We mow road embankments and river dykes for regional authorities, and many are too steep for a ridden tractor. For our depots we want a radio-controlled tracked flail mower, steered by an operator who stands clear of it.

1. We need 50 machines a year, at a build cost of no more than EUR 45,000 each.
2. It mows grass and light scrub on slopes of up to 45 degrees, across the slope and up and down, with the mowing head on the ground.
3. It cuts at least 1.4 m wide. The lowest stubble setting is 35 mm or less, the highest 65 mm or more.
4. It travels at 7 km/h or more on level ground.
5. With the head off, it passes a 1.4 m gateway.
6. The middle of its hull clears a 280 mm stump.
7. Along fences it cuts at least 150 mm outside its own tracks, on one side or both.
8. It also carries our other implements in front:
   - ISO 730 category 1 three-point hitch: lower pins 22 mm, 683 mm between their shoulders, top pin 19 mm
   - lift of 500 kg, centred 0.5 m ahead of the lower pins
   - power take-off to ISO 500 type 1 (1 3/8 in, six splines): 1,000 rpm and 350 Nm
9. Ready to work with its head, it weighs at most 2,100 kg, for our trailers. It has tie-down points.
10. The radio reaches 100 m. The machine stops when the signal is lost or a stop button on it is pressed, and no single electrical fault may defeat the stop.
11. Guarding against thrown objects follows ISO 4254-12.
12. It works at full load in 40 °C air, in dust, rain and mud.
13. The electrics are 12 V, like our service vans.
14. Every cutting tool can be changed in the field with hand tools, with the rotor in place.

## Design

## What a 45 degree bank asks

I size for the 2,100 kg limit.

- **Pull:** climbing takes 2,100 × 9.81 × sin 45° = 14.6 kN, plus about 1.5 kN of rolling resistance: 16 kN.
- **Tipping:** I estimate the centre of mass at 0.5 m with the head down. Across the slope, the machine tips about the middle of its lower track, where the wheels bear.
- **Lift:** the implement's centre is up to 0.62 + 0.5 = 1.12 m from the hitch pivot. That makes 500 × 9.81 × 1.12 = 5.5 kNm, plus about 0.5 kNm for the frame.

## Narrow at the gate, wide on the bank

| Choice | Taken | Rejected, and why |
|---|---|---|
| Stance | Tracks slide out 240 mm each, 1.27 to 1.75 m overall | Fixed at 1.27 m: tips at atan(515/500) = 46°, no margin. Fixed at 1.75 m: fails the gate |
| Hull height | Rises 150 mm on columns | Fixed high: lifts the centre of mass by about 80 mm on every slope |
| Fence reach | Hitch shifts 200 mm each way | Fixed, centred head: needs 2.05 m of cut, and is heavier |
| Power take-off | Shaft and spur gears from the engine | Hydraulic motor: at about 76% efficiency, 372 Nm becomes 283 |

At full width the tipping angle is atan(755/500) = 56°. Ballast would use up the mass limit; width costs little mass.

Each carriage has two 76.2 mm box tubes with 6.35 mm walls. They run in acetal-lined sleeves and keep 205 mm of engagement when fully out. If the lower track takes the whole normal load, 14.6 kN × 0.54 m over 69,000 mm³ gives about 115 MPa, against 355 for S355. That is static: the track's pull, shocks and fatigue at the carriage welds must still be worked out. Chromed 50.8 mm columns in bronze bushes guide the height travel. One 40 mm bore cylinder a side pushes 22.6 kN, against about 8 kN of hull weight.

## Track drive

A tandem pump feeds one 398 cc radial piston motor per track, with the sprocket bolted straight to it.

- **Force:** 1,400 Nm on a 160 mm cord radius gives 8.75 kN a track, 17.5 kN in all, against 16 needed. The 2,000 Nm peak gives 25 kN.
- **Speed:** 21 cc × 2,800 rpm is 58.8 L/min. Less about 10% leakage, that turns the sprocket at 133 rpm: 8 km/h.
- **Tension:** at rated pull two runs of 8.75 kN, one of them rising at 20°, press the rear idler forward with about 17 kN. Its spring is preloaded to 21.4 kN, so the track stays tight. At the motor's peak it gives 14 mm; whether the teeth then hold is to be tested.

Idlers run on 6307 bearings and rollers on 6204, each behind a mud seal. The motors have spring-applied brakes.

## One crankshaft for pumps and implement

The 41 kW diesel gives 140 Nm at 2,800 rpm, of which the alternator takes 7 at its continuous load of 89 A. The pump's through shaft leads by a rubber coupling and an electromagnetic clutch to gears of 20 and 56 teeth: 1,000 rpm and 372 Nm before losses. A slip hub set to 170 Nm limits the stub to 476 Nm in a jam.

The gearbox loses about 530 W. A fan on its grooves (0.16 m² × 45 W/m²K) and the remaining surface (4 W/K) shed 11 W/K, so the oil runs 48 K above the air. That is 88 °C on a 40 °C day, hence FKM seals.

## Hitch

One rigid frame tilts on two pins. Two 40/25 cylinders pull its tower back: 2 × 13.8 kN × 0.293 m = 8.1 kNm at the top of travel, the weakest point, against 6.0. An A-frame with the hooks slides along the frame's two cross tubes, so every implement can be shifted.

## Cutting and guarding

Gearbox and belts step the speed up by 2.5 × 180/140, to 3,210 rpm. At a 127 mm tip radius the hammers run at 43 m/s. Twenty hammers stand 78 mm apart and are 82 mm wide at the leading edge, so no strip is missed. Four belts carry up to 10 kW each.

The two end hammer bolts have their heads inward; otherwise the side plates would block them. The counter blade, a laser-cut strip of 9.5 mm S355 with tapped holes, hangs under the nose on ten M10 bolts from above; welded in, it could not be changed in the field. Unbolted, it comes out forward and down, through the more than 130 mm between hammers and curtain. Three bolt positions of the ground roller give 28, 52 and 76 mm of stubble. A steel apron and slit rubber curtain guard the front, rubber flaps the rear.

## Materials and processes at 50 a year

The cost aim decides this table: plate in stock thicknesses, few tools, and bought power units.

| Pieces | Material | Process, and what it asks |
|---|---|---|
| Hull, beams, hitch plates, head shell | S355 | Laser cut, some bent, welded; column bores finished after welding |
| Deck, tanks, hood roof | S235 | Laser cut, bent or rolled |
| Slides, rails; their liners | S355 tube; acetal | Sawn; liners slit, so they spring to their tube's size |
| Columns; bushes | Hardened shaft steel; bronze | Turned |
| Idlers, 200 a year | Cast iron | Sand cast with 3° draft, seats turned |
| Rollers; sprockets | C45; wear steel | Turned; laser cut |
| Gear case | Aluminium 6061 | Two like halves milled, bores in one set-up |
| Gears and shafts | 42CrMo4 | Turned, cut, induction hardened, ground |
| Hammers, 1,000 a year | 42CrMo4 | Drop forged with 5° draft, hardened |
| Hood sides, 100 a year | ASA | Vacuum formed; too few for an injection tool |
| Control box | PA12 | Printed, no tool |

Engine, pumps, motors, tracks, cylinders, valves, bevel gearbox, cardan shaft and radio receiver are bought.

## Stopping, wiring and hoses

Two relays in series feed pumps, valves, clutch and engine. Each stop-button contact breaks the coil of one, and the controller drops both when the radio falls silent. One fault in the controller could hold both closed, so the receiver has two stop channels, independent of each other, each with a contact in one coil circuit. They open when the signal is lost or the transmitter's stop button is pressed. A failed controller, a stuck channel or a welded relay then still leaves a relay that opens. The main continuous loads are 67 A for the cooling fan, 2.5 A for the gearbox fan and up to 19 A through the relays: 89 A from a 120 A alternator.

Motor hoses hang in loops 260 mm wide, which follow the track out and down.

## Assembly and service

1. Weld the hull; fit liners, width cylinders and carriages.
2. Fit PTO gearbox, clutch, valves, engine with pumps, cooler and tanks.
3. Bring up each complete track unit and let its columns down through head and guides.
4. Add hitch and head, lay the hoses, then add deck, portal, controls, wiring and hood.

The hood opens 47° on a gas spring. A deck hatch gives access to the oil filters, but it lies ahead of them, so the cans must be worked forward to come out.

## Check against the brief

| Need | Verdict |
|---|---|
| 50 a year, EUR 45,000 | Not costed: parts and hours must be priced before release; served by stock plate, bought units, formed and printed covers |
| 45° slope | Missed: holding takes a grip of tan 45° = 1.0, too much to trust to rubber lugs on wet grass. The tracks need steel spikes, whose length, number and hold in the rubber must still be worked out, and their grip proved there. Pull not yet sure: 17.5 kN against 16 rests on a guessed rolling resistance, to be measured on the bank. The angle at which it tips backward, climbing with the head afloat, must still be worked out; stability and engine lubrication to be tested |
| Cut and stubble | Met: 1.56 m; 28 to 76 mm |
| 7 km/h | Met: 8 km/h |
| 1.4 m gate | Met: 1.27 m |
| 280 mm stump | Met: 305 mm at the lowest, under the bumper's feet, hull raised |
| 150 mm outside tracks | Met on the right: 185 mm at full track width |
| Hitch, 500 kg | Met: 8.1 kNm against 6.0; hooks and top link suit 22 and 19 mm pins, with 683 mm between the lower shoulders |
| PTO, 350 Nm | Not shown: the 362 Nm below is only 3% over, on estimated losses. The drag of the idling track pumps and the diesel's loss of power in 40 °C air must be worked out; if they take more than 4 Nm together, it needs a stronger diesel. After the losses of gears and charge pump, 125 Nm from the diesel leave about 340 at the stub, and the alternator first takes about 7 (89 A at 14.4 V, 60% efficiency). So 140 Nm give (140 − 7) × 340/125 = 362 Nm steady, and 448 peak, below the 476 at which the slip hub lets go. A 36.75 kW diesel would give only 321. The larger one may add mass, for which 270 kg are free, and heat, which the test at 40 °C must cover |
| 2,100 kg, tie-downs | Met by estimate: 1,830 kg; four 3 t rings |
| Radio and stop | Receiver rated 150 m, with two stop channels, so that one fault in controller, receiver or relays still leaves a relay that opens; transmitter still to be chosen, with two contacts on its stop button; range and stop circuit to be tested |
| ISO 4254-12 | To be tested |
| 40 °C, dirt | To be tested |
| 12 V | Met: one 12 V rail, 89 A of the alternator's 120 |
| Tool change | Met for all 20 hammers and for the counter blade on its ten bolts |

Weak spots, of which the tipping stays open:

- Tracks and rotor share one engine, so the machine climbs slowly while mowing.
- Facing downhill with the head raised, it tips at an estimated 37°, or 32° with the hull up. Braking at a quarter of g takes about 12° off either angle, so the head may be carried only on slopes under 15°, and heavier implements need a lower limit still. A slope sensor, with switches on hitch, columns and slides, must stop travel and block lifting or narrowing in time, as narrow tracks tip at 46°, or atan(515/580) = 42° with the hull up; the switches' places and wiring must still be worked out, and tilt and braking tests must set its limits.
- At full stance the tracks are wider than the cut and roll down some standing grass.
- The column feet do not rise with the hull; their bolts stay 136 mm above ground.
- With the hull fully up, the hitch must tilt some 14° further and the head noses down, so it mows with the hull low.

The model that follows has neither the spikes nor the slope sensor with its switches. Both hold up its release.

design.py (build123d, millimetres) builds the pieces and their assembly, and ends with product, the parts list, where each made piece names the folder of its shop programs. Part 1 of 7:

FILE: design.py
"""Radio-controlled tracked tool carrier with a front flail head. x forward, y to the left, z up; the floor is z = 0."""

import math
from contextlib import contextmanager
from functools import cache

from build123d import *


def polar(radius, degrees, centre=(0, 0)):
    return centre[0] + radius * math.cos(math.radians(degrees)), centre[1] + radius * math.sin(math.radians(degrees))


def ring_of(count, radius, first=0, centre=(0, 0)):
    return [polar(radius, first + 360 * k / count, centre) for k in range(count)]


def both(points):
    """A half outline and its mirror image about x = 0."""
    return [*points, *((-p[0], *p[1:]) for p in reversed(points) if p[0])]


def corners_of(width, height, centre=(0, 0)):
    return [(centre[0] + i * width / 2, centre[1] + j * height / 2) for i, j in ((-1, -1), (1, -1), (1, 1), (-1, 1))]


# Stock plate
T2, T3, T5, T6, T8, T10, T13, T16, T19, T25 = 1.9, 3.04, 4.76, 6.35, 7.94, 9.53, 12.7, 15.88, 19.05, 25.4

# Standard parts
CLEAR = {3: 3.4, 4: 4.5, 5: 5.5, 6: 6.6, 8: 9, 10: 11, 12: 13.5, 16: 17.5, 20: 21}  # clearance holes
PITCH = {3: 0.5, 4: 0.7, 5: 0.8, 6: 1, 8: 1.25, 10: 1.5, 12: 1.75, 14: 1.5, 16: 2, 20: 2.5, 33: 2}
PORTS = {"fuel": (14, 25.4), "oil": (33, 44.45)}  # DIN 3852 fine threads, and their sockets
HEXAGON = {6: (10, 4, 5.2), 8: (13, 5.3, 6.8), 10: (16, 6.4, 8.4), 12: (18, 7.5, 10.8), 16: (24, 10, 14.8), 20: (30, 12.5, 18)}  # across flats, head, nut
CAP_HEAD = {4: (7, 3), 5: (8.5, 4), 6: (10, 5), 8: (13, 6), 10: (16, 8), 12: (18, 10), 16: (24, 14)}  # diameter, key
BUTTON_HEAD = {4: (7.6, 2.2, 2.5), 6: (10.5, 3.3, 4), 8: (14, 4.4, 5), 10: (17.5, 5.5, 6)}  # diameter, height, key
WASHER = {6: (6.4, 12, 1.6), 8: (8.4, 16, 1.6), 10: (10.5, 20, 2), 12: (13, 24, 2.5)}  # bore, outside, thickness
WIDE_WASHER, SEALING_WASHER = (13, 37, 3), (6.7, 16, 2.8)  # ISO 7093 M12, and M6
MUD_SEAL_W, SEAL_LANDS = 10, {6204: 28, 6307: 48}  # one stands outside each wheel bearing, over a fill of grease, and runs on a spacer of that diameter
LIP_GRIP, RIM_GRIP = 1.6, 0.3  # of those seals, on the diameter
BEARINGS = {6204: (20, 47, 14), 6205: (25, 52, 15), 6307: (35, 80, 21)}  # bore, outside, width
CENTRE_HOLE = (2.31, 4)  # 60 degrees: radius and depth
SEAT_FIT, LEAD_IN = 0.01, 0.8  # journals are k5, seats M7
BUSH_FIT, BUSH_PLAY = 0.09, 0.2  # bronze bushes: twice IT8 tight; pressing takes 0.07 of the play

# Cylinders for 180 bar, with 25 mm rods and 20 mm pins: stroke, and pin to pin when closed
CYLINDERS = {"width": (240, 453), "height": (150, 350), "lift": (225, 410), "shift": (400, 630)}
CYL_BORES = {"width": 50, "height": 40, "lift": 40, "shift": 40}
CYL_WALL, CYL_ROD, CYL_EYE, CYL_EYE_W, CYL_PORT = 5, 25, 40, 25, 10
CYL_NECK, CYL_BASE, CYL_PISTON, CYL_NOSE = 26, 18, 32, 50
CYL_PUSH, CYL_PULL, WIDTH_PUSH, WIDTH_PULL = 22600, 13800, 35300, 26500  # N, of the bores 40 and 50
PIN_D, PIN_HOLE, PIN_GRIP = 19.95, 20.2, 45.7
LUG_GAP, LUG_W, LUG_REACH = 26, 50, 30

# Acetal liners of the box tube slides. They are slit, and spring to the size that the tube has
LINER_WALL, LINER_R, LINER_PLAY, LINER_DOG = 5.3, 17.5, 0.45, 8.5

X, Y, Z = Vector(1, 0, 0), Vector(0, 1, 0), Vector(0, 0, 1)
SIDES = {"right": -1, "left": 1}
CUT = Mode.SUBTRACT
ON_FLOOR = (Align.CENTER, Align.CENTER, Align.MIN)

# Chassis tub
WALL_IN = 208
WALL_OUT, WALL_MID = WALL_IN + T10, WALL_IN + T10 / 2
TAIL_X, BELLY_Z, BELLY_KNEE, FRONT_WALL_X = -850, 170, -720, 300
SHELF_Z, SHELF_Y, WALL_TOP, DECK_Z = 400, 352, 555, 680
CLEAT_Z = DECK_Z - T5 - T10
POST_BACK = -143
PIVOT, PIVOT_D, PIVOT_BOSS, PIVOT_BUSH, PIVOT_L = (500, 290), 34.925, 63.5, 42, 24.2  # of the hitch
LIFT_ANCHOR = (-40, 625)
CRANK_Z = 436
MOUNT_XS, MOUNT_Y, LEDGE_Z, LEDGE_L = (-640, -100), 163, 330, 96
VALVE_HOLES, VALVE_SECTIONS = corners_of(210, 110, (45, 455)), 6
FILTER_HOLES, FILTER_Y = [(110, 520), (190, 520)], 166
HOSE_WINDOW, HOSE_OPENING, FRONT_WINDOW, FRONT_OPENING = (257, 436), (72, 176, 25), (-150, 330), (50, 70, 20)
DECK_BOLTS, NOSE_BOLTS = [(-115, 230), (228, 150)], [(288, 150)]
TANK_Y, TANK_FRONT, TANK_TAB, TANK_LENGTHS = 275, -205, 22, {"oil": 415, "fuel": 605}
COOLER_BOLTS, BUFFER_D, BUFFER_H = corners_of(76, 380, (-800, 0)), 25, 20  # the cooler stands on four rubber buffers, and a fifth holds its top
HOOD_PIVOT, HOOD_LOCK = (-815, 335), (-185, 575)
ANCHOR_X, ANCHOR_BOLT_Y, ANCHOR_BOLTS = -690, 288, (-13, 13)  # of the hood's gas spring
POST_BOLTS = [(332, 562), (332, 622)]

# Bumper hoop
BUMPER_D, BUMPER_WALL, BUMPER_R, BUMPER_Y = 48.3, 3.2, 100, 305
BUMPER_FOOT_X, BUMPER_FOOT_Z, BUMPER_RUN, BUMPER_RISE, BUMPER_REACH = -735, 195, 115, 32, 265
REST_L, REST_H, REST_LEAN = 210, 55, 65  # the plate on it

# Track widening and body height
SLIDE_X, SLIDE_PITCH = 60, 104
SLEEVE_BOX, SLIDE_BOX = (101.6, 101.6, T6), (76.2, 76.2, T6)
SLIDE_Z = BELLY_Z + T8 + SLEEVE_BOX[1] / 2
SLIDE_XS = [SLIDE_X + (k - 1.5) * SLIDE_PITCH for k in range(4)]
SLIDE_L, LINER_L, SEAM_GAP = 460, 2 * WALL_OUT - 0.4, 20  # the liner's slit clears the sleeve's weld seam
SLEEVE_IN = SLEEVE_BOX[0] - 2 * SLEEVE_BOX[2]
KEEPER_BOLTS = corners_of(444, 80, (SLIDE_X, SLIDE_Z))
CARRIAGE_Y = 232.3
WIDTH_CYL_X, WIDTH_CYL_Z = 75, 322  # ahead of the slide's middle on the right, behind it on the left
COLUMN_D, COLUMN_X, GUIDE_D, GUIDE_BORE, GUIDE_Z, GUIDE_L, GUIDE_BUSH_L = 50.8, 145, 76.2, 60, 180, 170, 45
COLUMN_Y = CARRIAGE_Y + T13 + GUIDE_D / 2
FOOT_Z, COLUMN_L, COLUMN_PILOT, COLUMN_EDGE = 152, 334, (35, 17), 36  # the length is that from foot to head
COLUMN_BORE, GUIDE_CLEAR, WIPER_W = COLUMN_D + 0.1, 57.15, 7
HEIGHT_CYL_Y = CARRIAGE_Y + T13 + LUG_REACH
HEIGHT_CYL_TOP = FOOT_Z + T19 + LUG_REACH + CYLINDERS["height"][1]

# Tracks. Sizes across a track unit count from its middle, outward
TRACK_Y, TRACK_W, CARCASS, CORD, LUG_H, LINKS, TEETH = 515, 240, 25, 10, 35, 46, 13
LUG_SWEEP, HORN_H, HORN_IN, HORN_OUT = 62, 24, 16.5, 33
TRACK_FLOOR = LUG_H + CARCASS
IDLER_R, IDLER_XS, IDLER_RIM_W, IDLER_HUB, IDLER_HUB_W, IDLER_BORE = 130, (-605, 595), 28, 112, 112, 68
IDLER_Z = TRACK_FLOOR + IDLER_R
SPROCKET, SPROCKET_R, TOOTH_H = (392, 527), 150, 20
WHEELS = [(IDLER_XS[0], IDLER_Z, IDLER_R), (IDLER_XS[1], IDLER_Z, IDLER_R), (*SPROCKET, SPROCKET_R)]
ROLLER_R, ROLLER_W, ROLLER_WAIST, TREAD_IN = 57, 122, 31, 43
ROLLER_Z = TRACK_FLOOR + ROLLER_R
ROCKER_XS, ROCKER_Z, ROCKER_ARM, ROCKER_IN, ROCKER_SWING = (-222, 212), 110, 127, 63, 7
ROCKER_BOSS, ROCKER_BUSH, ROCKER_AXLE, ROCKER_PILOT = 44.45, 32, 25.4, (20, 9)
ROCKER_BOSS_IN, ROCKER_BOSS_L, ROCKER_GREASE = 42, 32.5, 10  # each plate has its own boss and stub axle, so the guide horns pass between them
TOP_ROLLER_X, TOP_ROLLER_OUT = -34, (T16 - T8) / 2  # midway between motor plate and guard
SPACER_LS = {"Idler": 14.7, "Roller": 12, "Top": 22}

# Track beam
BEAM_OUT, BEAM_TOP, BEAM_XS = 85, 286, (-662, 648)
BEAM_BOTTOM = 80  # 4.5 above the track when a roller is at the top of its slot
BEAM_IN = BEAM_OUT - T10
RAIL_ZS, RAIL_W, RAIL_L, RAIL_X = (125, 240), 25, 170, -550
PAD_IN = BEAM_IN - T13
FORK_GAP, FORK_PLAY = 2, 1.5  # to each side of the welded beam and to each rail; at the front idler, shims fill the same gap
AXLE_END = PAD_IN - FORK_GAP
RING_PLACES, SIGHT_HOLE = [(-480, 186), (469, 181)], (-126, 246)
GUARD_BOLT = (541, 413)
GUARD_EDGE = [(14, BEAM_TOP), (252, BEAM_TOP), (252, 370, 25), (606, 381, 32), (432, 668, 95), (-141, 472, 45), (-141, 378, 45), (14, 375, 25)]
DUCT_X, DUCT_BOX = -22, (38.1, 38.1, 3)

# Tensioner. Its 21.4 kN of preload hold the rear idler against the 17 kN of the rated pull, and at the motor's peak it gives 14 mm.
# The spring is coiled hot and preset: at full recoil it has 26.4 kN and 610 MPa, where EN 13906 allows some 800
RECOIL, SPRING_Z, SPRING_D, SPRING_WIRE, SPRING_COILS, SPRING_FREE = 25, 223.5, 105, 21, 17, 619
FORK_X, BULKHEAD_X, TENSION_ROD_L = -466, 63, 700
SPRING_L = BULKHEAD_X - FORK_X - T19
SPRING_GUIDE = (57.15, 3, 478)  # a tube that seats the spring and keeps it straight

# Radial piston motor, 398 cc
TRACK_MOTOR = "hydraulic radial piston wheel motor, 398 cc, 350 bar, with spring-applied brake"
MOTOR_PILOT, MOTOR_FLANGE, MOTOR_BOLT_R, MOTOR_L, HUB_D, HUB_PILOT, HUB_BOLT_R = 180, 236, 104, 258, 172, 92.7, 70
MOTOR_BOLTS, HUB_BOLTS, MOTOR_PAD = ring_of(6, MOTOR_BOLT_R), ring_of(5, HUB_BOLT_R), 98
MOTOR_PORT_WAY = X.rotate(Axis.Y, 30)  # its ports look forward and down, which widens the loop of its hoses

# PTO gearbox. Sizes along its shafts count from the joint of its two halves
MODULE, PINION_TEETH, GEAR_TEETH, BACKLASH, GEAR_W, GEAR_BORE, GEAR_HUB = 3, 20, 56, 0.1, 30, 38, 48
GEAR_SEAT = GEAR_BORE + 0.04  # ground; the press fit carries 950 N m, and the key backs it up
CENTRES = MODULE * (PINION_TEETH + GEAR_TEETH) / 2
PTO_Z = CRANK_Z + CENTRES
CASE_T, CASE_ROOM, CASE_RIM, CASE_R, CASE_SUMP = 50, 18, 20, 110, 170  # the sump holds 0.75 L, into which the pinion dips
CASE_X = FRONT_WALL_X + T13 + CASE_T
CASE_BOLTS = [polar(100, angle) for angle in (30, 90, 150)] + [(x, -CASE_SUMP / 2) for x in (-100, 100)] + [polar(100, angle, (0, -CASE_SUMP)) for angle in (-15, -65, -115, -165)]
CASE_DOWELS, OIL_PLUGS, SHIELD_BOLTS = [(-100, 0), (100, 0)], [(0, 55), (-82, -120), (0, -CASE_SUMP - 82)], ring_of(4, 55, 45)  # filler, level and drain
FIN_GAP, FIN_DEPTH, FIN_STARTS = 7.938, 23, {14: -158, 28: -158, 56: -85, 70: -70}  # upright grooves in the outer face, to both sides of the middle
# At full power it loses 530 W. A fan blows on the grooves (0.16 m2 at 45 W/m2K), and the rest of case and front wall adds 4 W/K: the oil runs 48 K above the air
CASE_FAN_AT, CASE_FAN_R, CASE_FAN_ZS = (0, -172), 70, (15, 55)
CASE_FAN_BOLTS = corners_of(84, 136, CASE_FAN_AT)
CASE_FAN = "sealed axial fan with brushless motor, 130 mm, IP68, 12 V 30 W, with finger guard, four feet and a 60 C thermal switch"
SEALS = {6307: 52, 6205: 40}  # lip seals, 7 wide
SPLINE, HUB_SPLINE = (34.8, 8.56, 14.06), (34.95, 8.72, 14.8)  # ISO 500 type 1, shaft and hub: outside, width of a tooth, radius of the root
(SPLINE_D, _, SPLINE_ROOT), SPLINE_L, SPLINE_RELIEF, LOCK_GROOVE, PTO_TIP = SPLINE, 72, 8, 38, 510
PINION_END, PINION_SEAT, CLUTCH_BOLT_R = -108, 12.485, 100
KEYS = {8: (7, 4), 10: (8, 5)}  # DIN 6885 A, width: height, depth in the shaft
KEY_L = 32

# Engine, cooler and hydraulics
FLYWHEEL_X, PUMP_END, PUMP_BOLT_Y = -155, 160, 73  # SAE B flange
# Engine and pumps, 235 kg, stand on four captive rubber mounts, about equally loaded. They sink 1 mm, swing at 16 Hz and pass 3% of the shake at 93 Hz
MOUNT_D, MOUNT_H, MOUNT_T, MOUNT_BOLTS = 64, 32, 3, ring_of(2, 44, 35)
ENGINE_SHIM = (50, 50, 2)  # on the loaded mounts, until the pumps' shaft lines up with the clutch
ENGINE_FOOT_Z = LEDGE_Z + T13 + MOUNT_H + ENGINE_SHIM[2]
# The slip hub holds the through drive to 170 N m (engine: 140), and the input spline to 352 with all pumps at their working pressure
PUMP_SHAFT_D, PUMP_SPLINES, PUMP_SPLINE_L = 30, (25, 22), 25  # SAE B-B in, SAE B out
CLUTCH_FLANGE, CLUTCH_L, COUPLING_D, COUPLING_ZS = (222, 8), 78, 150, (86, 114, 128)  # from the front wall's back: the rubber's two faces, and the hub's end
CLUTCH_GUARD = (165.1, 3, 121)  # a shut can round coupling and clutch
CHARGE_FILTER, FILTER_D = Vector(120, 0, CRANK_Z + 74), 76
EXHAUST, INTAKE, CLEANER_X = (-578, -200), (-300, -200), -342  # the battery lifts out ahead of the air cleaner
COOLER_X, COOLER_Y, COOLER_TOP, STAY_Z, FAN_Z, FAN_R = -800, 200, 880, 810, 655, 170
TANK_W, TANK_H, TANK_LIFT, FILLER_TUBE, FILLER_BACK = 140, 372, 8, (57.15, 1.6, 45), 60
FILLER_D, DIPSTICK_L, FILLER = FILLER_TUBE[0], 200, "weld-on filler neck, 57 mm, with bayonet cap, dipstick and roll-over vent"
UNIONS = [(-35, 35 - TANK_H / 2), (-35, 100)]  # outlet and return
ELBOW_OUT, ELBOW_DROP, SUCTION_BORE = 22, 40, 25  # where the suction hose leaves its elbow; 26.6 L/min flow at 0.9 m/s
PUMP_INLET, DRAIN_BACK, UNION_L, STRAINER_L = Vector(-90, -20, 306), 95, 18, 105
BAFFLE, BAFFLE_Z = (320, TANK_W - 2 * T2 - 1), 150  # in the oil tank, between return and outlet
ENGINE = "water-cooled four-cylinder diesel engine, 41 kW at 2800 rpm, with shielded exhaust, air cleaner, fuel filter, 12 V starter, glow plugs, their two relays and a 120 A alternator"
PUMPS = "tandem axial piston pump, 2 x 21 cc, 350 bar, with 12 V 1.5 A proportional coils, 5 cc charge and 4.5 cc gear pumps on one inlet, a pad for the charge filter, 15-tooth input for 360 Nm and 13-tooth through drive for 220 Nm"
CLUTCH = "electromagnetic multi-disc clutch, 12 V 48 W, 200 Nm"
COUPLING = "highly flexible rubber coupling, 150 mm, 200 Nm, for 2 mm of offset and 3 degrees, with a friction slip hub set to 170 Nm"
ENGINE_MOUNT = "captive rubber engine mount, 64 x 32, M12, 600 N/mm, with stops 2 mm each way"
COOLER = "water and oil cooler with expansion tank, 2 bar cold-start bypass and brushless reversing fan motor, 12 V 800 W"

# Hitch: one frame that tilts about PIVOT. Its sizes count from there, along the arms and square to them
HITCH_TILT, LIFT_EYE = 20, (0, 330)
ARM_T, ARM_H, ARM_MID, ARM_START = T25, 76.2, -53, 95
RAIL_BOX, SLIDER_BOX = (50.8, 101.6, T6), (76.2, 127, T6)  # the sliders are the next size of tube that has room for liners
SLIDER_GAPS, RAIL_LINER_L, TOWER_SEAT = {"Low": 80, "Top": 56}, 110, 50
LINER_DOGS = {"Low": [(0, -30), (0, 30)], "Top": [(-25, 0), (25, 0)]}  # the screws that keep a liner, across and along from its middle
LOW_RAIL, LOW_RAIL_L, LOW_SLIDER_L = (407, ARM_MID), 1200, 780
TOP_RAIL, TOP_RAIL_L, TOP_SLIDER_L, TOP_RAIL_TURN = (98, 587), 706, 110, 40
TIE, TIE_BOX, TIE_L = (250, ARM_MID + ARM_H / 2 + 25.4), (76.2, 50.8, T5), 450
STRUT_D, STRUT_WALL, STRUT_TOP, STRUT_FOOT, EAR_Y = 50.8, T5, (196, 543), (395, 66), 370
SLIDER_TOP = ARM_MID + SLIDER_BOX[1] / 2
SHIFT_CYL, SHIFT_REACH = (340, SLIDER_TOP + T16 / 2), CYLINDERS["shift"][0] / 2
SHIFT_ROD_Y = LOW_RAIL_L / 2 - LUG_REACH - CYLINDERS["shift"][1] - SHIFT_REACH
TOP_PIN, TOP_FORK = (222, 610), 23
# ISO 730 category 1: lower pins 22 with 683 between their shoulders and the clip's hole 39 further out, lower balls 35 wide; top pin 19, its ball 44 wide
LOWER_PIN_D, SHOULDER_Y, LINCH_AT, LOWER_BALL_W, BALL_D, TOP_PIN_D, TOP_BALL_W = 22, 341.5, 39, 35, 44, 19, 44
HOOK_Y, HOOK_BALL, HOOK_BOLTS = SHOULDER_Y + LOWER_BALL_W / 2, (619, 32), [(478, 48), (490, -12)]
SHOE_Y = HOOK_Y - T25 / 2
TOP_LINK_D, TOP_LINK_TRAVEL, TOP_LINK_PITCH, PIVOT_FLAG = 34, 15, 3, 42  # the travel is that of each eye
CLIP_WIRE, CLIP_AT, CLIP_HOLE, PIVOT_GREASE = 4, 2.6, 4.5, T6 + 3 + T10 + ARM_T / 2
TOP_GRIP = 2 * (TOP_FORK + T10)
HOOK, TOP_LINK = "lower link quick hook with ball, category 1", "top link, category 1, self-locking lead screw with locking lever"

# Flail head. Its sizes count from the rotor's axis, along the head and square to it; y is the machine's
ROTOR, HEAD_TILT, HEAD_MID, HALF_SHELL, BEND_R = (1573, 580), 24, -78, 820, 9
HEAD_IN, HEAD_OUT = HALF_SHELL, HALF_SHELL + T8
SHELL_LINE = [(-382, -44), (-345, -10), (-337, 24), (-248, 76), (-167.8, 148), (68, 148), (134, 72), (315, 133)]
CHANNEL_TOP = 152
CHANNEL_LINE = [(-242, 84.4), (-238, CHANNEL_TOP), (130, CHANNEL_TOP), (138, 73.9)]
CHANNEL_MID = -54
CHANNEL_SLOTS = {160: [(197, 509), (570, 637), (688, 801)], 128: [(206, 273), (344, 411), (492, 553), (631, 695)]}  # row: ends, from the head's middle
END_EDGE = [(-389, -39, 3), (-347, -2), (-339, 27, 9), (-248, 79), (-170, 150, 10), (128, 152, 5), (136, 76, 4), (325, 140, 15), (346, 115, 30), (336, 40, 120)]
END_SOLE = [(285, -38, 200), (205, -112, 150), (129, -134, 80), (-112, -122, 25), (-160, -155, 45), (-222, -151, 60), (-274, -101)]
SKID_TOP, SKID_BOLTS = -90, [(-215, -122), (-150, -112), (140, -110), (185, -101)]
CROSS_BAR = (38.1, 9.525)  # roller scraper
BLADE_W, BLADE_MID, BLADE_BOLT, BLADE_PLAY = 50, 17, 28, 2  # counter blade: its middle and its bolts count forward from the shell's last bend; the play is that at each end
FLAP_T, FLAP_BOLTS, FLAP_BOLT_IN, FLAP_DROP = 6, [-340, -170, 0, 170, 340], 19, 62
# The front guard, to ISO 4254-12: a steel apron under the nose, and a slit rubber curtain that ends 35 above the ground and cannot reach the hammers
APRON_IN, APRON_H, APRON_RAKE, CURTAIN_T, CURTAIN_DROP, CURTAIN_FLAPS, CURTAIN_CORNER = 3, 105, 12, 8, 160, 12, (60, 70)
CHEEK_Y, SLOT_LAND = 307, 16
CHEEK_FOOT = [(138, 77), (129.14, 77.6), *SHELL_LINE[5:3:-1], (-242, 81.4)]  # it goes down through the channel, and is welded to the shell
CHEEK_EDGE = [(-344, 470, 8), (-222, 428, 12), (-219, 352), (-246, 274, 25), (-145, 227, 60), (95, 207, 6), (117, 243, 15), (152, 264, 18), (179, 213, 8), (293, 213, 12), (288, 172, 10), (130, CHANNEL_TOP),
              *CHEEK_FOOT, (-238, CHANNEL_TOP), (-274, 140, 20), (-315, 91, 15), (-386, 125, 20), (-438, 196, 8)]
CHEEK_HOLES = [(-207 + 51.5 * k, 187) for k in (0, 1, 2, 3, 5, 6, 7, 8, 9)] + [(143, 238)]

# Rotor, hammers and roller. The rotor turns 3210 rpm, so the hammers' tips run at 43 m/s; however they swing, they stay 15 from the shell
ROTOR_D, ROTOR_WALL, ROTOR_L, STUB_PLUG, STUB_D = 107.95, 7.94, 1620, 40, 50
HAMMERS, HAMMER_PITCH, HAMMER_TWIST, HAMMER_PIVOT, HAMMER_REACH, HAMMER_EYE, HAMMER_W, HAMMER_EDGE = 20, 78, 72, 76, 51, 38, 40, 85
HAMMER_GAP, HAMMER_BUSH, HAMMER_HOLE, HAMMER_BOLT_HOLE, FORGE_DRAFT = HAMMER_W + 1, 22, 22.5, 16.3, 5
SPIGOT_D, SPIGOT_L, HOUSING_FLANGE, HOUSING_FLANGE_T, HOUSING_HUB, HOUSING_L, HOUSING_BOLTS = 110, 12, 165, 14, 108, 28, ring_of(4, 69, 45)  # flange unit UCFC 210
INSERT_D, INSERT_ZS, INSERT_MID, HOUSING_GREASE, CAP_D, CAP_TOP = 63, (-9, 42), 10, 22, 96, 47
ROTOR_BEARING = "self-aligning ball bearing in a piloted flange unit, 50 mm bore, with lip seals, flingers and clamp collar"
IDLE_BEARING = ROTOR_BEARING + ", expansion type"  # its insert floats in the housing
RING_D, RING_WALL, RING_H, RING_NOTCH, RING_NOTCH_Z = 177.8, T5, 25, 28, 12  # the notch lets a grease gun onto the nipple
GROUND_ROLLER, GROUND_ROLLER_D, GROUND_ROLLER_WALL, GROUND_HUB_L, GROUND_ROLLER_GAP = (-190, -88), 133.35, T5, 34, 4
BRACKET_BOLTS, HEIGHT_STEP = [(-50, 70), (50, 70)], 24  # three holes each: 28, 52 and 76 of stubble, and 20 with the nose let down by the top link
# Up to four shims a side take up what shell and roller vary, until the roller has 0.5 to 2 of end float; its inner rings slide on their stubs
ROLLER_SHIM_T, ROLLER_SHIMS, ROLLER_FLOAT, ROLLER_JOURNAL = 1.52, 2, 1, 19.98
BRACKET_IN = HEAD_IN - ROLLER_SHIMS * ROLLER_SHIM_T - T10
GROUND_ROLLER_HALF = BRACKET_IN - GROUND_ROLLER_GAP

# Gearbox and belts
GEARBOX, GEARBOX_RATIO, GEARBOX_FOOT, GEARBOX_BACK = (-25, 305), 2.5, 65, -80
GEARBOX_BOLTS, CUP_BOLTS, CUP_T, TUBE_BOLTS = corners_of(84, 84), ring_of(4, 40, 45), 3, corners_of(100, 56)
SADDLE_Y, SADDLE_BOLTS = 102, [(-124, 203), (38, 192)]
SADDLE_TOP = GEARBOX[1] - GEARBOX_FOOT
BELT_FACE = HEAD_MID + HEAD_OUT
BELT_PLATE_BOLTS, GUARD_POSTS = [(-140, 112), (-190, 95), (140, 40), (176, 46)], [(-40, 178), (12, 178)]
PULLEYS, GROOVES, GROOVE_PITCH, PULLEY_W, PULLEY_BORE, PULLEY_OUT = (180, 140), 4, 19, 82, 35, 50  # each belt carries up to 10 kW at 24 m/s
BUSH_D, BUSH_ZS = 85.5, (15, 60)  # taper bush 2517, under the middle of the belts
SHAFT_END, KEY_START = PULLEY_OUT + BUSH_ZS[1], PULLEY_OUT + BUSH_ZS[0] + 6
BELT_SLACK, BELT_TAKE_UP = 20, 10  # the gearbox goes so far down to fit the belts, and up to tension them
TUBE_FLANGE, TUBE_FLANGE_T, JACK_IN, JACK_LUG, JACK_L = 136, 12, 20, (36, 32), 55  # a screw lifts the tube's flange at the belts
TENSION_EYE, EYE_SEAT, EYE_BOLT = (-42, 205), 2 * WASHER[12][2], (25, 14, 70)  # an eye bolt lifts the saddle by as much: its eye's diameter and width, and its length
GUARD_R, GUARD_DEPTH, GUARD_POST_D = 112, 132, 22.225
FLAIL_GEARBOX = "bevel gearbox 1:2.5 with freewheel and extension tube, 40 kW"

# Arch. Its sizes count from the lower pins
ARCH_LEAN, ARCH_BOX, ARCH_R, ARCH_MID, ARCH_FOOT, ARCH_SPRING = 5, (57.15, 57.15, T5), 311, -13.5, 55, 300
ARCH_FRONT, ARCH_BACK = ARCH_MID + ARCH_BOX[0] / 2, ARCH_MID - ARCH_BOX[0] / 2
ARCH_PLATE_Y = CHEEK_Y + T10
CHANNEL_YS = {"Right": (HEAD_MID - HALF_SHELL, -ARCH_PLATE_Y), "Middle": (-CHEEK_Y, CHEEK_Y), "Left": (ARCH_PLATE_Y, HEAD_MID + HALF_SHELL)}  # the top channel lies between cheeks and end plates
ARCH_BOLTS = [(62, 280), (86, 208), (118, 129)]
ARCH_HOLES = [(127, 160 + 41 * k) for k in range(5)] + [(55 + 36 * k, 76) for k in range(3)]
GUSSET_BS, MAST_GUSSET_B = (146, 302), 606
MAST_PIN, SPARE_PIN, MAST_HOLES = (-77, 693), (-8, 690), [(-81, 532 + 55 * k) for k in range(3)]
ARCH_VENT, ARCH_VENT_B = 6, 105  # in the outer wall of each leg
# Each foot is boxed: a cap shuts the leg, and a sleeve carries the pin from the arch plate to a second cheek on the leg's inner face
LEG_IN, FOOT_CHEEK_TOP, PIN_BOSS_D = ARCH_R - ARCH_BOX[1] / 2, 160, 44.45
PIN_HEAD_Y = LEG_IN - T10 - 8
LOWER_GRIP = SHOULDER_Y + LINCH_AT - CLIP_AT - PIN_HEAD_Y

# Cardan shaft: distances from the middle of a cross
CROSS_X, CROSS_U, CROSS_PIN, YOKE_IN, YOKE_OUT, YOKE_THROAT, YOKE_END, CARDAN_TUBE, CARDAN_GUARD = 565, -240, 24, 30, 42, 48, 125, 580, 510
BELL_MOUTH, BELL_R, GUARD_RING, CHAIN_EYE = 55, 75, (-80, -74, 25), (-96, -50)  # each bell reaches 50 or more into its cup (ISO 4254-1), and clears it at 27 degrees
CUP_LS, CUP_TURNS = {"shield": 150, "cup": 130}, {"shield": 140, "cup": 220}  # each has a hand opening over the yoke's locking pin, high on the right
CUP_OPENING, CUP_OPENING_Z = (100, 70), 62
CUPS = {name: f"PTO guard cup, 200 x {length} mm, with a snap-in cover over its hand opening, base drilled to suit" for name, length in CUP_LS.items()}
CARDAN = "telescopic cardan shaft with guard on slip rings and two restraint chains, 1 3/8 in six-spline yokes, 1000 rpm, 40 kW"

# Deck and portal
DECK_Y, DECK_XS, SKIRT_Z, DECK_TAIL, TONGUE_Y, DECK_WAIST = 372, (-72, 250), 582, -270, 196, 296
DECK_KNEE, DECK_SLOPE, SKIRT_BEND = 11, 27, 6  # behind the knee, the deck's two shoulders fall toward the posts
HATCH_X, HATCH, HATCH_WINDOW = 198, (100, 530), (84, 480)
HATCH_SCREWS = [(170, s * 253) for s in (-1, 1)]
POST_BOX, POST_Y, PORTAL_BACK, PORTAL_TOP, KNEE_ZS, POST_FOOT = (63.5, 63.5, T5), POST_BOLTS[0][0], -69, 1128, (836, 793), 540
POST_XS = (PORTAL_BACK + POST_BOX[0] / 2, POST_BACK + POST_BOX[0] / 2)
KNEE_TURN = math.degrees(math.atan2(POST_XS[0] - POST_XS[1], KNEE_ZS[0] - KNEE_ZS[1]))
PORTAL_Z, BULKHEAD_FACE = PORTAL_TOP - POST_BOX[0] / 2, -15
PORTAL_TUBES = {  # length on the centre line, and the mitres of both ends toward x and y
    "lower": (KNEE_ZS[1] - POST_FOOT, (0, 0), (-KNEE_TURN / 2, 0)),
    "knee": (math.dist(*zip(POST_XS, KNEE_ZS)), (KNEE_TURN / 2, 0), (KNEE_TURN / 2, 0)),
    **{name: (PORTAL_Z - KNEE_ZS[0], (-KNEE_TURN / 2, 0), (0, 45 * s)) for name, s in (("right", -1), ("left", 1))},
    "top": (2 * POST_Y, (-45, 0), (45, 0)),
}
PORTAL_HOLES, PORTAL_HOLE = corners_of(26, 280, (0, POST_Y)), 11  # in its top, for work lamps
GROMMET = Vector(BULKHEAD_FACE - POST_XS[0] + POST_XS[1], 235, DECK_Z + 35)  # of the supply cable
BATTERY_X, BATTERY, STRAP_X, STRAP_BOLT_Y, FUSE_BOLT_Y = -181, (175, 278, 190), -150, 172, 62
STRAP_W, STRAP_TOP = 50, BATTERY[2] - 4 + T6  # it lies in a recess of the lid

# Hood. The line is that of the centres of its rounded edge
HOOD_Y, SKIN, RIM_R, RIM_DEPTH = 365, 4, 48, 44
HOOD_LINE = [(PORTAL_BACK - 1, 1077), (-405, 1069, 2000), (-827, 992, 187), (-835, 298)]
HOOD_HEM = [(-666, 298), (-666, 386, 8), (-480, 386, 8), (-420, 343), (-182, 343, 8), (-182, 220), (POST_BACK - 3, 220), (POST_BACK - 3, 813, 8), (PORTAL_BACK - 1, 857)]
HOOD_WINDOWS = [[(-732, 874), (-654, 911), (-665, 550), (-743, 477)], [(-540, 944), (-462, 965), (-471, 665), (-549, 587)],
                [(-349, 992), (-271, 1003), (-277, 781), (-357, 703)], [(-160, 1015), (-84, 1021), (-88, 863), (-164, 854)]]
WINDOW_R, SIDE_HOLE, WELD_NUT_H, LOCK_SLOT = 18, 8, 7.5, (30, 16, 6)  # the slot's length, width and offset
HOOD_SCREWS = [(-321, 1052), (-593, 806), (-172, 664), (-399, 952), (-700, 420)]
SCREEN_Y, ROOF_OUT, ROOF_END, RIB_DEPTH = HOOD_Y - SKIN, RIM_R - 1, 405, 70
ROOF_Y = HOOD_Y - RIM_DEPTH - 0.5
STACKS = {"Exhaust": (EXHAUST, 1085, 50.8, 65), "Intake": (INTAKE, 1118, 69.85, 86)}  # place, the roof's height there, diameter, length
STACK_WALL, CAP_WINDOW = 1.6, (29, 20)  # the rain cap's six windows pass the engine's 0.049 m3/s at 14 m/s
INTAKE_D, INTAKE_TOP, BOOT_Z = 60, 1082, 1066  # the air cleaner's pipe, and the bellows on it that the shut hood's stack presses
RIB_PLACES = [(-420, 1105), (-808, 1000), (-880, 420)]
DUCT_AT, DUCT, DUCT_GAP = (-880, 630), (394, 404), 3  # width and height; it leads the air from the hood's back to the cooler's core, and none round it
BEACON_AT, BEACON_BOLT_Y, HANDLE_AT, HANDLE_Y = (-170, 1122), 120, (-756, 1038), 80
LATCH_CASE, HINGE_BUSH, HINGE_BUSH_L = 5, 16, 11.8
LATCH_REACH, LATCH_PLAY, LATCH_BITE, STRIKER_W = 40, 1.5, 10, 22  # the hook's toe lies behind its axis, so a lifted hood draws it against its peg
HINGE_BOSS_L = SCREEN_Y - SHELF_Y - 0.3

# Gas spring 8/18, 350 N. It takes 52 of the shut hood's 138 N m, and its damped end of stroke is the open stop; 120 N at the handle open the hood, and 150 N shut it
GAS_SPRING = "gas strut 18/8 x 200, 485 extended, 350 N, damped at full stroke, with clipped steel sockets and M6 ball studs"
GAS_L, GAS_BODY, GAS_RISE, GAS_END, GAS_GLAND, GAS_PISTON = 485, 242, 11, 20, 24, 10
GAS_TOP, GAS_FOOT, GAS_Y, ANCHOR_W = (-800, 772), (ANCHOR_X, SHELF_Z + 30), SCREEN_Y - T3 - T13 - GAS_RISE, 50

# Control box. Its sizes count from the middle of its back
BOX_AT, BOX, BOX_WALL, LID_H = (-10, 942), (280, 204, 92), 4, 10  # y and z; width, height, depth
BOX_SCREWS, LID_CORNERS = corners_of(220, 150), corners_of(BOX[0] - 16, BOX[1] - 16)
LID_SCREWS = LID_CORNERS + [(0, y) for _, y in LID_CORNERS[::2]] + [(x, 0) for x, _ in LID_CORNERS[::2]]
GASKET_T, GASKET_GAP, COLLAR_D = 4, 2.8, 7.6  # the lid seats on eight collars, and squeezes the foam by 30%
LOOM_SLOT = (36, 180, 17)  # in the deck
BOARD, BOARD_AT, BOARD_Z = (160, 100), (42, 0), 14
BOARD_HOLES = corners_of(BOARD[0] - 10, BOARD[1] - 10)
SMALL_PLUGS = {"stop": (-50, BOARD[1] / 2), "lamps": (-20, BOARD[1] / 2), "key": (-BOARD[0] / 2, -20), "receiver": (-BOARD[0] / 2, 15)}
RECEIVER_AT, RECEIVER_SCREWS = (-90, 0), [(0, -56), (0, 56)]
GLANDS, GLAND_Z = [BOARD_AT[0] + 30 * k for k in range(-2, 3)], 30
SOCKET_COLUMNS = (2, 4, 5, 1, 4)  # Mini-Fit Jr, one over each gland
STOP_AT, STOP_SCREWS = (-94, 50), [(-20, -27), (20, 27)]
LAMP_AT, LAMP_SCREWS, KEY_AT = (50, 44), (-14, 14), (-26, 54)
STOP_STATION, SIGNAL, LATCH = "emergency stop switch in a yellow box, back entry with gasket, IP65, 2 NC, 10 A", "LED signal column, green and white, with gasket, IP65, 12 V 2 W", "weld-on quarter-turn latch with reversible hooked cam, square key and spring detent"
BEACON, BEACON_SIZE = "amber LED light bar, 400 mm, 12 V 24 W", (400, 160, 60)

# Hoses and cables
# Most of their fittings and plugs, and the ties that hold them to the chassis every 300 mm, are not drawn
MAIN_HOSE, MAIN_BEND = 24, 100  # compact spiral hose, 16 bore, 350 bar, and its least radius: 58.8 L/min flow at 4.9 m/s
RETURN_HOSE, DRAIN_HOSE, PILOT_HOSE, SUCTION_HOSE, COOLANT_HOSE, FUEL_HOSE = 22, 13, 11, 35, 34, 10
BATTERY_CABLE, FAN_CABLE = 13, 11  # single cores of 35 and 25 mm2, for 125 C
LOOM, LEAD, WIRE, CHAIN = 9, 7, 4, 5
BEND, BANJO_OUT, BANJO_R = 3.2, 6, 10.5  # bend radius in diameters; a cylinder's fittings, from its barrel


# ---------------------------------------------------------------- sketches and features that many pieces use


def outline(corners):
    """A face through corners (x, y), or (x, y, radius) where they are rounded."""
    points, stops, edges = [Vector(*c[:2]) for c in corners], [], []
    for k, p in enumerate(points):
        back, on = (points[k - 1] - p).normalized(), (points[(k + 1) % len(points)] - p).normalized()
        radius, half = corners[k][2] if len(corners[k]) > 2 else 0, math.radians(back.get_angle(on)) / 2
        reach = radius / math.tan(half)
        stops.append((p + back * reach, p + (back + on).normalized() * (radius / math.sin(half) - radius) if radius else None, p + on * reach))
    for (start, middle, end), following in zip(stops, stops[1:] + stops[:1]):
        if middle is not None:
            edges.append(Edge.make_three_point_arc(start, middle, end))
        if (following[0] - end).length > 1e-6:
            edges.append(Edge.make_line(end, following[0]))
    face = Face(Wire(edges))
    return face if face.normal_at().Z > 0 else -face


def legs_of(corners):
    """For each corner of an open line: its point, and the ways in and out."""
    points = [Vector(*c[:2]) for c in corners]
    ways = [(b - a).normalized() for a, b in zip(points, points[1:])]
    return zip(points, ways[:1] + ways, ways + ways[-1:])


def beside(corners, distance):
    """The corners of the line that runs so far to the right of an open one."""
    out = []
    for corner, (p, a, b) in zip(corners, legs_of(corners)):
        q = p + (a + b).cross(Z) * (distance / (1 + a.dot(b)))
        out.append((q.X, q.Y, corner[2] + distance * math.copysign(1, a.cross(b).Z) if any(corner[2:]) else 0))
    return out


def folded(corners, thickness, radius):
    """The section of a bent sheet. Its left face runs through corners; radius is the inner one, unless a corner gives its own."""
    left = [(p.X, p.Y, 0 if a == b else (any(corner[2:]) and corner[2] or radius) + thickness * (a.cross(b).Z < 0)) for corner, (p, a, b) in zip(corners, legs_of(corners))]
    return outline(left + beside(left, thickness)[::-1])


def hull(circles):
    """The outline of a band drawn round circles (x, y, radius), given anticlockwise."""
    normals, edges = band_normals(circles), []
    for k, (x, y, r) in enumerate(circles):
        start, end, (nx, ny, nr) = normals[k - 1], normals[k], circles[(k + 1) % len(circles)]
        edges.append(Edge.make_three_point_arc(*(polar(r, a, (x, y)) for a in (start, start + (end - start) % 360 / 2, end))))
        edges.append(Edge.make_line(polar(r, end, (x, y)), polar(nr, end, (nx, ny))))
    return Face(Wire(edges))


def band_normals(circles):
    """The outward direction, in degrees, of the straight run after each circle."""
    return [math.degrees(math.atan2(b[1] - a[1], b[0] - a[0]) - math.acos((a[2] - b[2]) / math.dist(a[:2], b[:2]))) for a, b in zip(circles, circles[1:] + circles[:1])]


def half_section(points):
    """The section (radius, z) of a round piece, to be revolved about z."""
    return Plane.XZ * outline(points)


def holes(diameter, points):
    with Locations(*points):
        Circle(diameter / 2, mode=CUT)


def slots(length, width, points, angle=0):
    with Locations(*points):
        SlotOverall(length, width, rotation=angle, mode=CUT)


def windows(width, height, radius, points):
    with Locations(*points):
        RectangleRounded(width, height, radius, mode=CUT)


def at(point, z_dir=Z, x_dir=None):
    """The place whose origin is point, and whose z points along z_dir."""
    z_dir = Vector(z_dir).normalized()
    return Plane(Vector(point), x_dir if x_dir is not None else Y if abs(z_dir.X) > 0.99 else X - z_dir * z_dir.X, z_dir).location


def rod(diameter, start, way, length, mode=Mode.ADD):
    """A round boss, or with CUT a hole."""
    with Locations(at(start, way)):
        Cylinder(diameter / 2, length, align=ON_FLOOR, mode=mode)


def block(xs, ys, zs, radius=0, mode=Mode.ADD):
    """A box between two x, two y and two z."""
    box = Solid.make_box(*(abs(b - a) for a, b in (xs, ys, zs)), Plane((min(xs), min(ys), min(zs))))
    add(box.fillet(radius, box.edges()) if radius else box, mode=mode)


def box_section(width, height, wall):
    with BuildSketch() as section:
        RectangleRounded(width, height, 2 * wall)
        RectangleRounded(width - 2 * wall, height - 2 * wall, wall, mode=CUT)
    return section.sketch


def make_box_tube(section, length):
    with BuildPart() as tube:
        extrude(box_section(*section), length)
    return tube.part


def make_round_tube(diameter, wall, length):
    with BuildPart() as tube:
        with BuildSketch():
            Circle(diameter / 2)
            Circle(diameter / 2 - wall, mode=CUT)
        extrude(amount=length)
    return tube.part


def make_flat(length, width, thickness, hole=0, hole_places=((0, 0),)):
    with BuildPart() as flat:
        with BuildSketch():
            RectangleRounded(length, width, 1)
            if hole:
                holes(hole, hole_places)
        extrude(amount=thickness)
    return flat.part


def make_sleeve(outside, bore, length, edge=0.8):
    """A turned bush, boss or spacer with lead-in chamfers."""
    with BuildPart() as sleeve:
        Cylinder(outside / 2, length, align=ON_FLOOR)
        rod(bore, (0, 0, 0), Z, length, CUT)
        chamfer(sleeve.edges().filter_by(GeomType.CIRCLE), edge)
    return sleeve.part


def make_greased_sleeve(outside, bore, length, grease_z, hole=6, edge=0.8):
    """With a hole for the grease toward +x."""
    with BuildPart() as sleeve:
        add(make_sleeve(outside, bore, length, edge))
        rod(hole, (0, 0, grease_z), X, outside, CUT)
    return sleeve.part


def liner_section(tube):
    """Width and height of the liner that fits into a box tube."""
    return [size - 2 * (tube[2] + LINER_PLAY) for size in tube[:2]]


def make_liner(tube, length, gap, dogs=()):
    """Open toward -x. The ends of two screws stand in the holes of its +x wall, and keep it in place."""
    width, height = liner_section(tube)
    with BuildPart() as liner:
        with BuildSketch():
            RectangleRounded(width, height, LINER_R)
            RectangleRounded(width - 2 * LINER_WALL, height - 2 * LINER_WALL, LINER_R - LINER_WALL, mode=CUT)
            with Locations((-width / 2, 0)):
                Rectangle(2 * LINER_R, gap, mode=CUT)
        extrude(amount=length)
        for y, z in dogs:
            rod(LINER_DOG, (width / 2, y, length / 2 + z), -X, LINER_WALL, CUT)
    return liner.part


def end_holes(thread, depth, ends):
    """Tapped holes in the ends (z, inward way) of a round piece: the thread, then the tap drill and its point."""
    core = (thread - PITCH[thread]) / 2 if thread != 12 else 5.1
    for z, way in ends:
        deep = depth + 3 * PITCH[thread]
        revolve(half_section([(0, z), (thread / 2, z), (thread / 2, z + way * depth), (core, z + way * depth), (core, z + way * deep), (0, z + way * (deep + 0.6 * core))]), Axis.Z, mode=CUT)


# ---------------------------------------------------------------- standard parts


def make_hex_bolt(d, length):
    with BuildPart() as bolt:
        with BuildSketch():
            RegularPolygon(HEXAGON[d][0] / 2, 6, major_radius=False)
        extrude(amount=HEXAGON[d][1])
        rod(d, (0, 0, 0), -Z, length)
    return bolt.part


def make_cap_screw(d, length):
    with BuildPart() as screw:
        Cylinder(CAP_HEAD[d][0] / 2, d, align=ON_FLOOR)
        with BuildSketch(Plane.XY.offset(d)):
            RegularPolygon(CAP_HEAD[d][1] / 2, 6, major_radius=False)
        extrude(amount=-0.55 * d, mode=CUT)
        rod(d, (0, 0, 0), -Z, length)
    return screw.part


def make_button_screw(d, length):
    head, height, key = BUTTON_HEAD[d]
    with BuildPart() as screw:
        revolve(half_section([(0, -length), (d / 2, -length), (d / 2, 0), (head / 2, 0), (head / 2, 0.4 * height), (0.65 * key, height), (0, height)]), Axis.Z)
        with BuildSketch(Plane.XY.offset(height)):
            RegularPolygon(key / 2, 6, major_radius=False)
        extrude(amount=-0.6 * height, mode=CUT)
    return screw.part


def make_nut(d, collar=0):
    flats, _, height = HEXAGON[d]
    with BuildPart() as nut:
        with BuildSketch():
            RegularPolygon(flats / 2, 6, major_radius=False)
        extrude(amount=height)
        if collar:
            rod(0.9 * flats, (0, 0, height), Z, collar)
        rod(d, (0, 0, 0), Z, height + collar, CUT)
    return nut.part


def make_lock_nut(d):
    return make_nut(d, 0.3 * d)


def make_ring(bore, outside, thickness):
    return make_round_tube(outside, (outside - bore) / 2, thickness)


def make_washer(d):
    return make_ring(*WASHER[d])


def make_edge_trim(width, height, radius, sheet):
    """Lines a window in a sheet that lies above z = 0."""
    with BuildPart() as trim:
        for out, start, thickness in ((5, -1.5, 1.5), (0, 0, sheet), (5, sheet, 1.5)):
            with BuildSketch(Plane.XY.offset(start)):
                RectangleRounded(width + 2 * out, height + 2 * out, radius + out)
                RectangleRounded(width - 4, height - 4, radius - 2, mode=CUT)
            extrude(amount=thickness)
    return trim.part


def raceway(number, play=0):
    """The inner ring's outside, from z = 0 up."""
    bore, outside, width = BEARINGS[number]
    r = bore / 2 + 0.16 * (outside - bore) + play
    return [(r, 0.3 * width), (r - 1.5, 0.4 * width), (r - 1.5, 0.6 * width), (r, 0.7 * width)]


def make_inner_ring(number):
    (bore, _, width), race = BEARINGS[number], raceway(number)
    with BuildPart() as ring:
        revolve(half_section([(bore / 2, 0), (race[0][0], 0), *race, (race[0][0], width), (bore / 2, width)]), Axis.Z)
    return ring.part


def make_outer_ring(number):
    """With its balls and seals."""
    (bore, outside, width), race = BEARINGS[number], raceway(number, 0.05)
    shoulder, lip = race[0][0], outside / 2 - 0.14 * (outside - bore)
    with BuildPart() as ring:
        revolve(half_section([(shoulder, 0.3), (lip, 0.3), (lip, 0), (outside / 2, 0), (outside / 2, width), (lip, width), (lip, width - 0.3), (shoulder, width - 0.3), *race[::-1]]), Axis.Z)
    return ring.part


def make_circlip():
    """DIN 471, 20 x 1.2."""
    with BuildPart() as ring:
        with BuildSketch():
            with Locations((0, 0.5)):
                Circle(11.6)
            with Locations((0, -9.5)):
                Rectangle(11.6, 7)
            Circle(9.5, mode=CUT)
            with Locations((0, -10)):
                Rectangle(3.6, 8, mode=CUT)
            holes(2, [(-3.8, -11), (3.8, -11)])
        extrude(amount=1.2)
    return ring.part


def make_grease_nipple():
    """DIN 71412 A, M6."""
    with BuildPart() as nipple:
        revolve(half_section([(0, -5.5), (3, -5.5), (3, 3), (2, 4), (2, 5.5), (3.2, 7), (2, 10), (0, 10)]), Axis.Z)
        with BuildSketch():
            RegularPolygon(3.5, 6, major_radius=False)
        extrude(amount=3)
    return nipple.part


def cylinder_eye(x, way, width=CYL_EYE_W):
    with BuildPart() as eye:
        rod(CYL_EYE, (x, -width / 2, 0), Y, width)
        block((x, x + way * (CYL_NECK + 1)), (-width / 2, width / 2), (-0.4 * CYL_EYE, 0.4 * CYL_EYE))
        rod(PIN_HOLE, (x, -width / 2, 0), Y, width, CUT)
    return eye.part


def cylinder_ports(kind):
    return CYL_NECK + CYL_BASE + 4, CYL_NECK + CYL_BASE + CYL_PISTON + CYLINDERS[kind][0] - 4

def make_cylinder_barrel(kind, fork=False):
    """Along x from its pin, ports toward z. The piston stops on base and gland."""
    (stroke, closed), bore = CYLINDERS[kind], CYL_BORES[kind]
    port = bore / 2 + CYL_WALL + CYL_PORT
    with BuildPart() as barrel:
        rod(bore + 2 * CYL_WALL, (CYL_NECK, 0, 0), X, closed - CYL_NOSE - CYL_NECK)
        chamfer(barrel.edges().filter_by(GeomType.CIRCLE), 2)
        for x in cylinder_ports(kind):
            rod(21, (x, 0, 0), Z, port)
            rod(13.2, (x, 0, port), -Z, 12, CUT)  # G 1/4
        rod(bore, (CYL_NECK + CYL_BASE, 0, 0), X, stroke + CYL_PISTON, CUT)
        rod(CYL_ROD + 0.1, (CYL_NECK + CYL_BASE, 0, 0), X, closed, CUT)
        add(cylinder_eye(0, 1, PIN_GRIP - 0.3 if fork else CYL_EYE_W))
        if fork:
            block((-CYL_EYE, CYL_NECK), (-T10 / 2 - 0.3, T10 / 2 + 0.3), (-CYL_EYE, CYL_EYE), mode=CUT)
    return barrel.part


def make_cylinder_rod(kind, fork=False):
    """A fork's pin lies along z, across that of the barrel."""
    closed, tail, half = CYLINDERS[kind][1], CYL_NECK + CYL_BASE, PIN_GRIP / 2 - 0.15
    with BuildPart() as piston:
        rod(CYL_BORES[kind] - 0.1, (tail, 0, 0), X, CYL_PISTON)
        rod(CYL_ROD, (tail, 0, 0), X, closed - CYL_NECK - tail)
        if fork:
            add(cylinder_eye(closed, -1, 2 * half).rotate(Axis.X, 90))
            block((closed - tail, closed - CYL_NECK), (-0.4 * CYL_EYE, 0.4 * CYL_EYE), (-half, half))
            block((closed - CYL_NECK, closed + CYL_EYE), (-CYL_EYE, CYL_EYE), (-T16 / 2 - 0.3, T16 / 2 + 0.3), mode=CUT)
        else:
            add(cylinder_eye(closed, -1))
    return piston.part


def make_cylinder_lug():
    with BuildPart() as lug:
        with BuildSketch():
            add(outline(both([(LUG_W / 2, 0), (LUG_W / 2, LUG_REACH + LUG_W / 2, LUG_W / 2)])))
            holes(PIN_HOLE, [(0, LUG_REACH)])
        extrude(amount=T10)
    return lug.part


def make_cylinder_pin():
    """The head lies below z = 0; the groove takes a DIN 471 circlip."""
    r, end = PIN_D / 2, PIN_GRIP + 5
    with BuildPart() as pin:
        revolve(half_section([(0, -4), (13, -4), (14, -3), (14, 0), (r, 0), (r, PIN_GRIP), (9.5, PIN_GRIP), (9.5, PIN_GRIP + 1.3), (r, PIN_GRIP + 1.3), (r, end - 1), (r - 1, end), (0, end)]), Axis.Z)
    return pin.part


# ---------------------------------------------------------------- chassis


def make_side_wall(side):
    (px, pz), (ax, az) = PIVOT, LIFT_ANCHOR
    with BuildPart() as wall:
        with BuildSketch():
            add(outline([(TAIL_X, 290), (BELLY_KNEE, BELLY_Z - 10, 20), (380, BELLY_Z - 10, 40), (px + 55, pz - 40, 45), (px + 55, pz + 30, 45), (FRONT_WALL_X + 30, WALL_TOP, 10),
                         (ax + 24, WALL_TOP, 10), (ax + 24, az + 24, 20), (ax - 45, az + 24, 5), (ax - 45, CLEAT_Z), (POST_BACK - 20, CLEAT_Z), (POST_BACK - 20, SHELF_Z, 3), (TAIL_X, SHELF_Z)]))
            windows(SLEEVE_IN + 0.3, SLEEVE_IN + 0.3, T6, [(x, SLIDE_Z) for x in SLIDE_XS])
            slots(90, 65, [(SLIDE_X - side * WIDTH_CYL_X, WIDTH_CYL_Z)])
            windows(*HOSE_OPENING, [HOSE_WINDOW])
            holes(PIVOT_BOSS + 0.3, [PIVOT])
            holes(PIN_HOLE, [LIFT_ANCHOR])
            holes(8, KEEPER_BOLTS + (VALVE_HOLES if side < 0 else FILTER_HOLES))
        extrude(amount=T10)
    return wall.part


def make_belly():
    with BuildPart() as belly:
        extrude(folded([(FRONT_WALL_X + T13, BELLY_Z), (BELLY_KNEE, BELLY_Z), (TAIL_X + 8, BELLY_Z + BELLY_KNEE - TAIL_X - 8)], T8, 12), 2 * WALL_IN)
        rod(40, (-470, BELLY_Z, WALL_IN), Y, T8, CUT)  # under the sump's drain plug
    return belly.part


def make_front_wall():
    with BuildPart() as wall:
        with BuildSketch():
            add(outline(both([(WALL_IN, BELLY_Z + T8), (WALL_IN, WALL_TOP - 15), (178, WALL_TOP - 15), (178, CLEAT_Z)])))
            holes(44, [(0, CRANK_Z)])
            holes(8, [(y, PTO_Z + z) for y, z in CASE_BOLTS] + ring_of(4, CLUTCH_BOLT_R, 45, (0, CRANK_Z)))
            windows(*FRONT_OPENING, [FRONT_WINDOW])  # for the hoses to the hitch
        extrude(amount=T13)
    return wall.part


def tank_bolts(tank):
    return [(x, y) for x in (TANK_FRONT + TANK_TAB, TANK_FRONT - TANK_LENGTHS[tank] - TANK_TAB) for y in (TANK_Y - 30, TANK_Y + 30)]


def make_shelf():
    with BuildPart() as shelf:
        with BuildSketch():
            add(outline([(TAIL_X, WALL_OUT), (POST_BACK - T10, WALL_OUT), (POST_BACK - T10, SHELF_Y), (TAIL_X, SHELF_Y, 10)]))
            holes(8, sorted({*tank_bolts("oil"), *tank_bolts("fuel")}))
            holes(CLEAR[6], [(ANCHOR_X + x, ANCHOR_BOLT_Y) for x in ANCHOR_BOLTS])
            holes(36, [(TANK_FRONT - DRAIN_BACK, TANK_Y)])
        extrude(amount=T8)
    return shelf.part


def make_post_bracket():
    edge = SHELF_Y + 4
    with BuildPart() as bracket:
        with BuildSketch():
            add(outline([(WALL_OUT, 310), (edge, SHELF_Z - 20, 10), (edge, 645, 10), (WALL_OUT, 645)]))
            holes(CLEAR[10], POST_BOLTS)
        extrude(amount=T10)
    return bracket.part


def striker_length():
    return POST_BACK - T10 - HOOD_LOCK[0] + LATCH_BITE


def make_striker():
    """The hood's latch hooks under it."""
    return make_flat(striker_length(), STRIKER_W, T6)


def make_cooler_shelf():
    with BuildPart() as shelf:
        with BuildSketch():
            add(outline(corners_of(100, 2 * WALL_IN, (TAIL_X + 50, 0))))
            holes(8, COOLER_BOLTS)
        extrude(amount=T8)
    return shelf.part
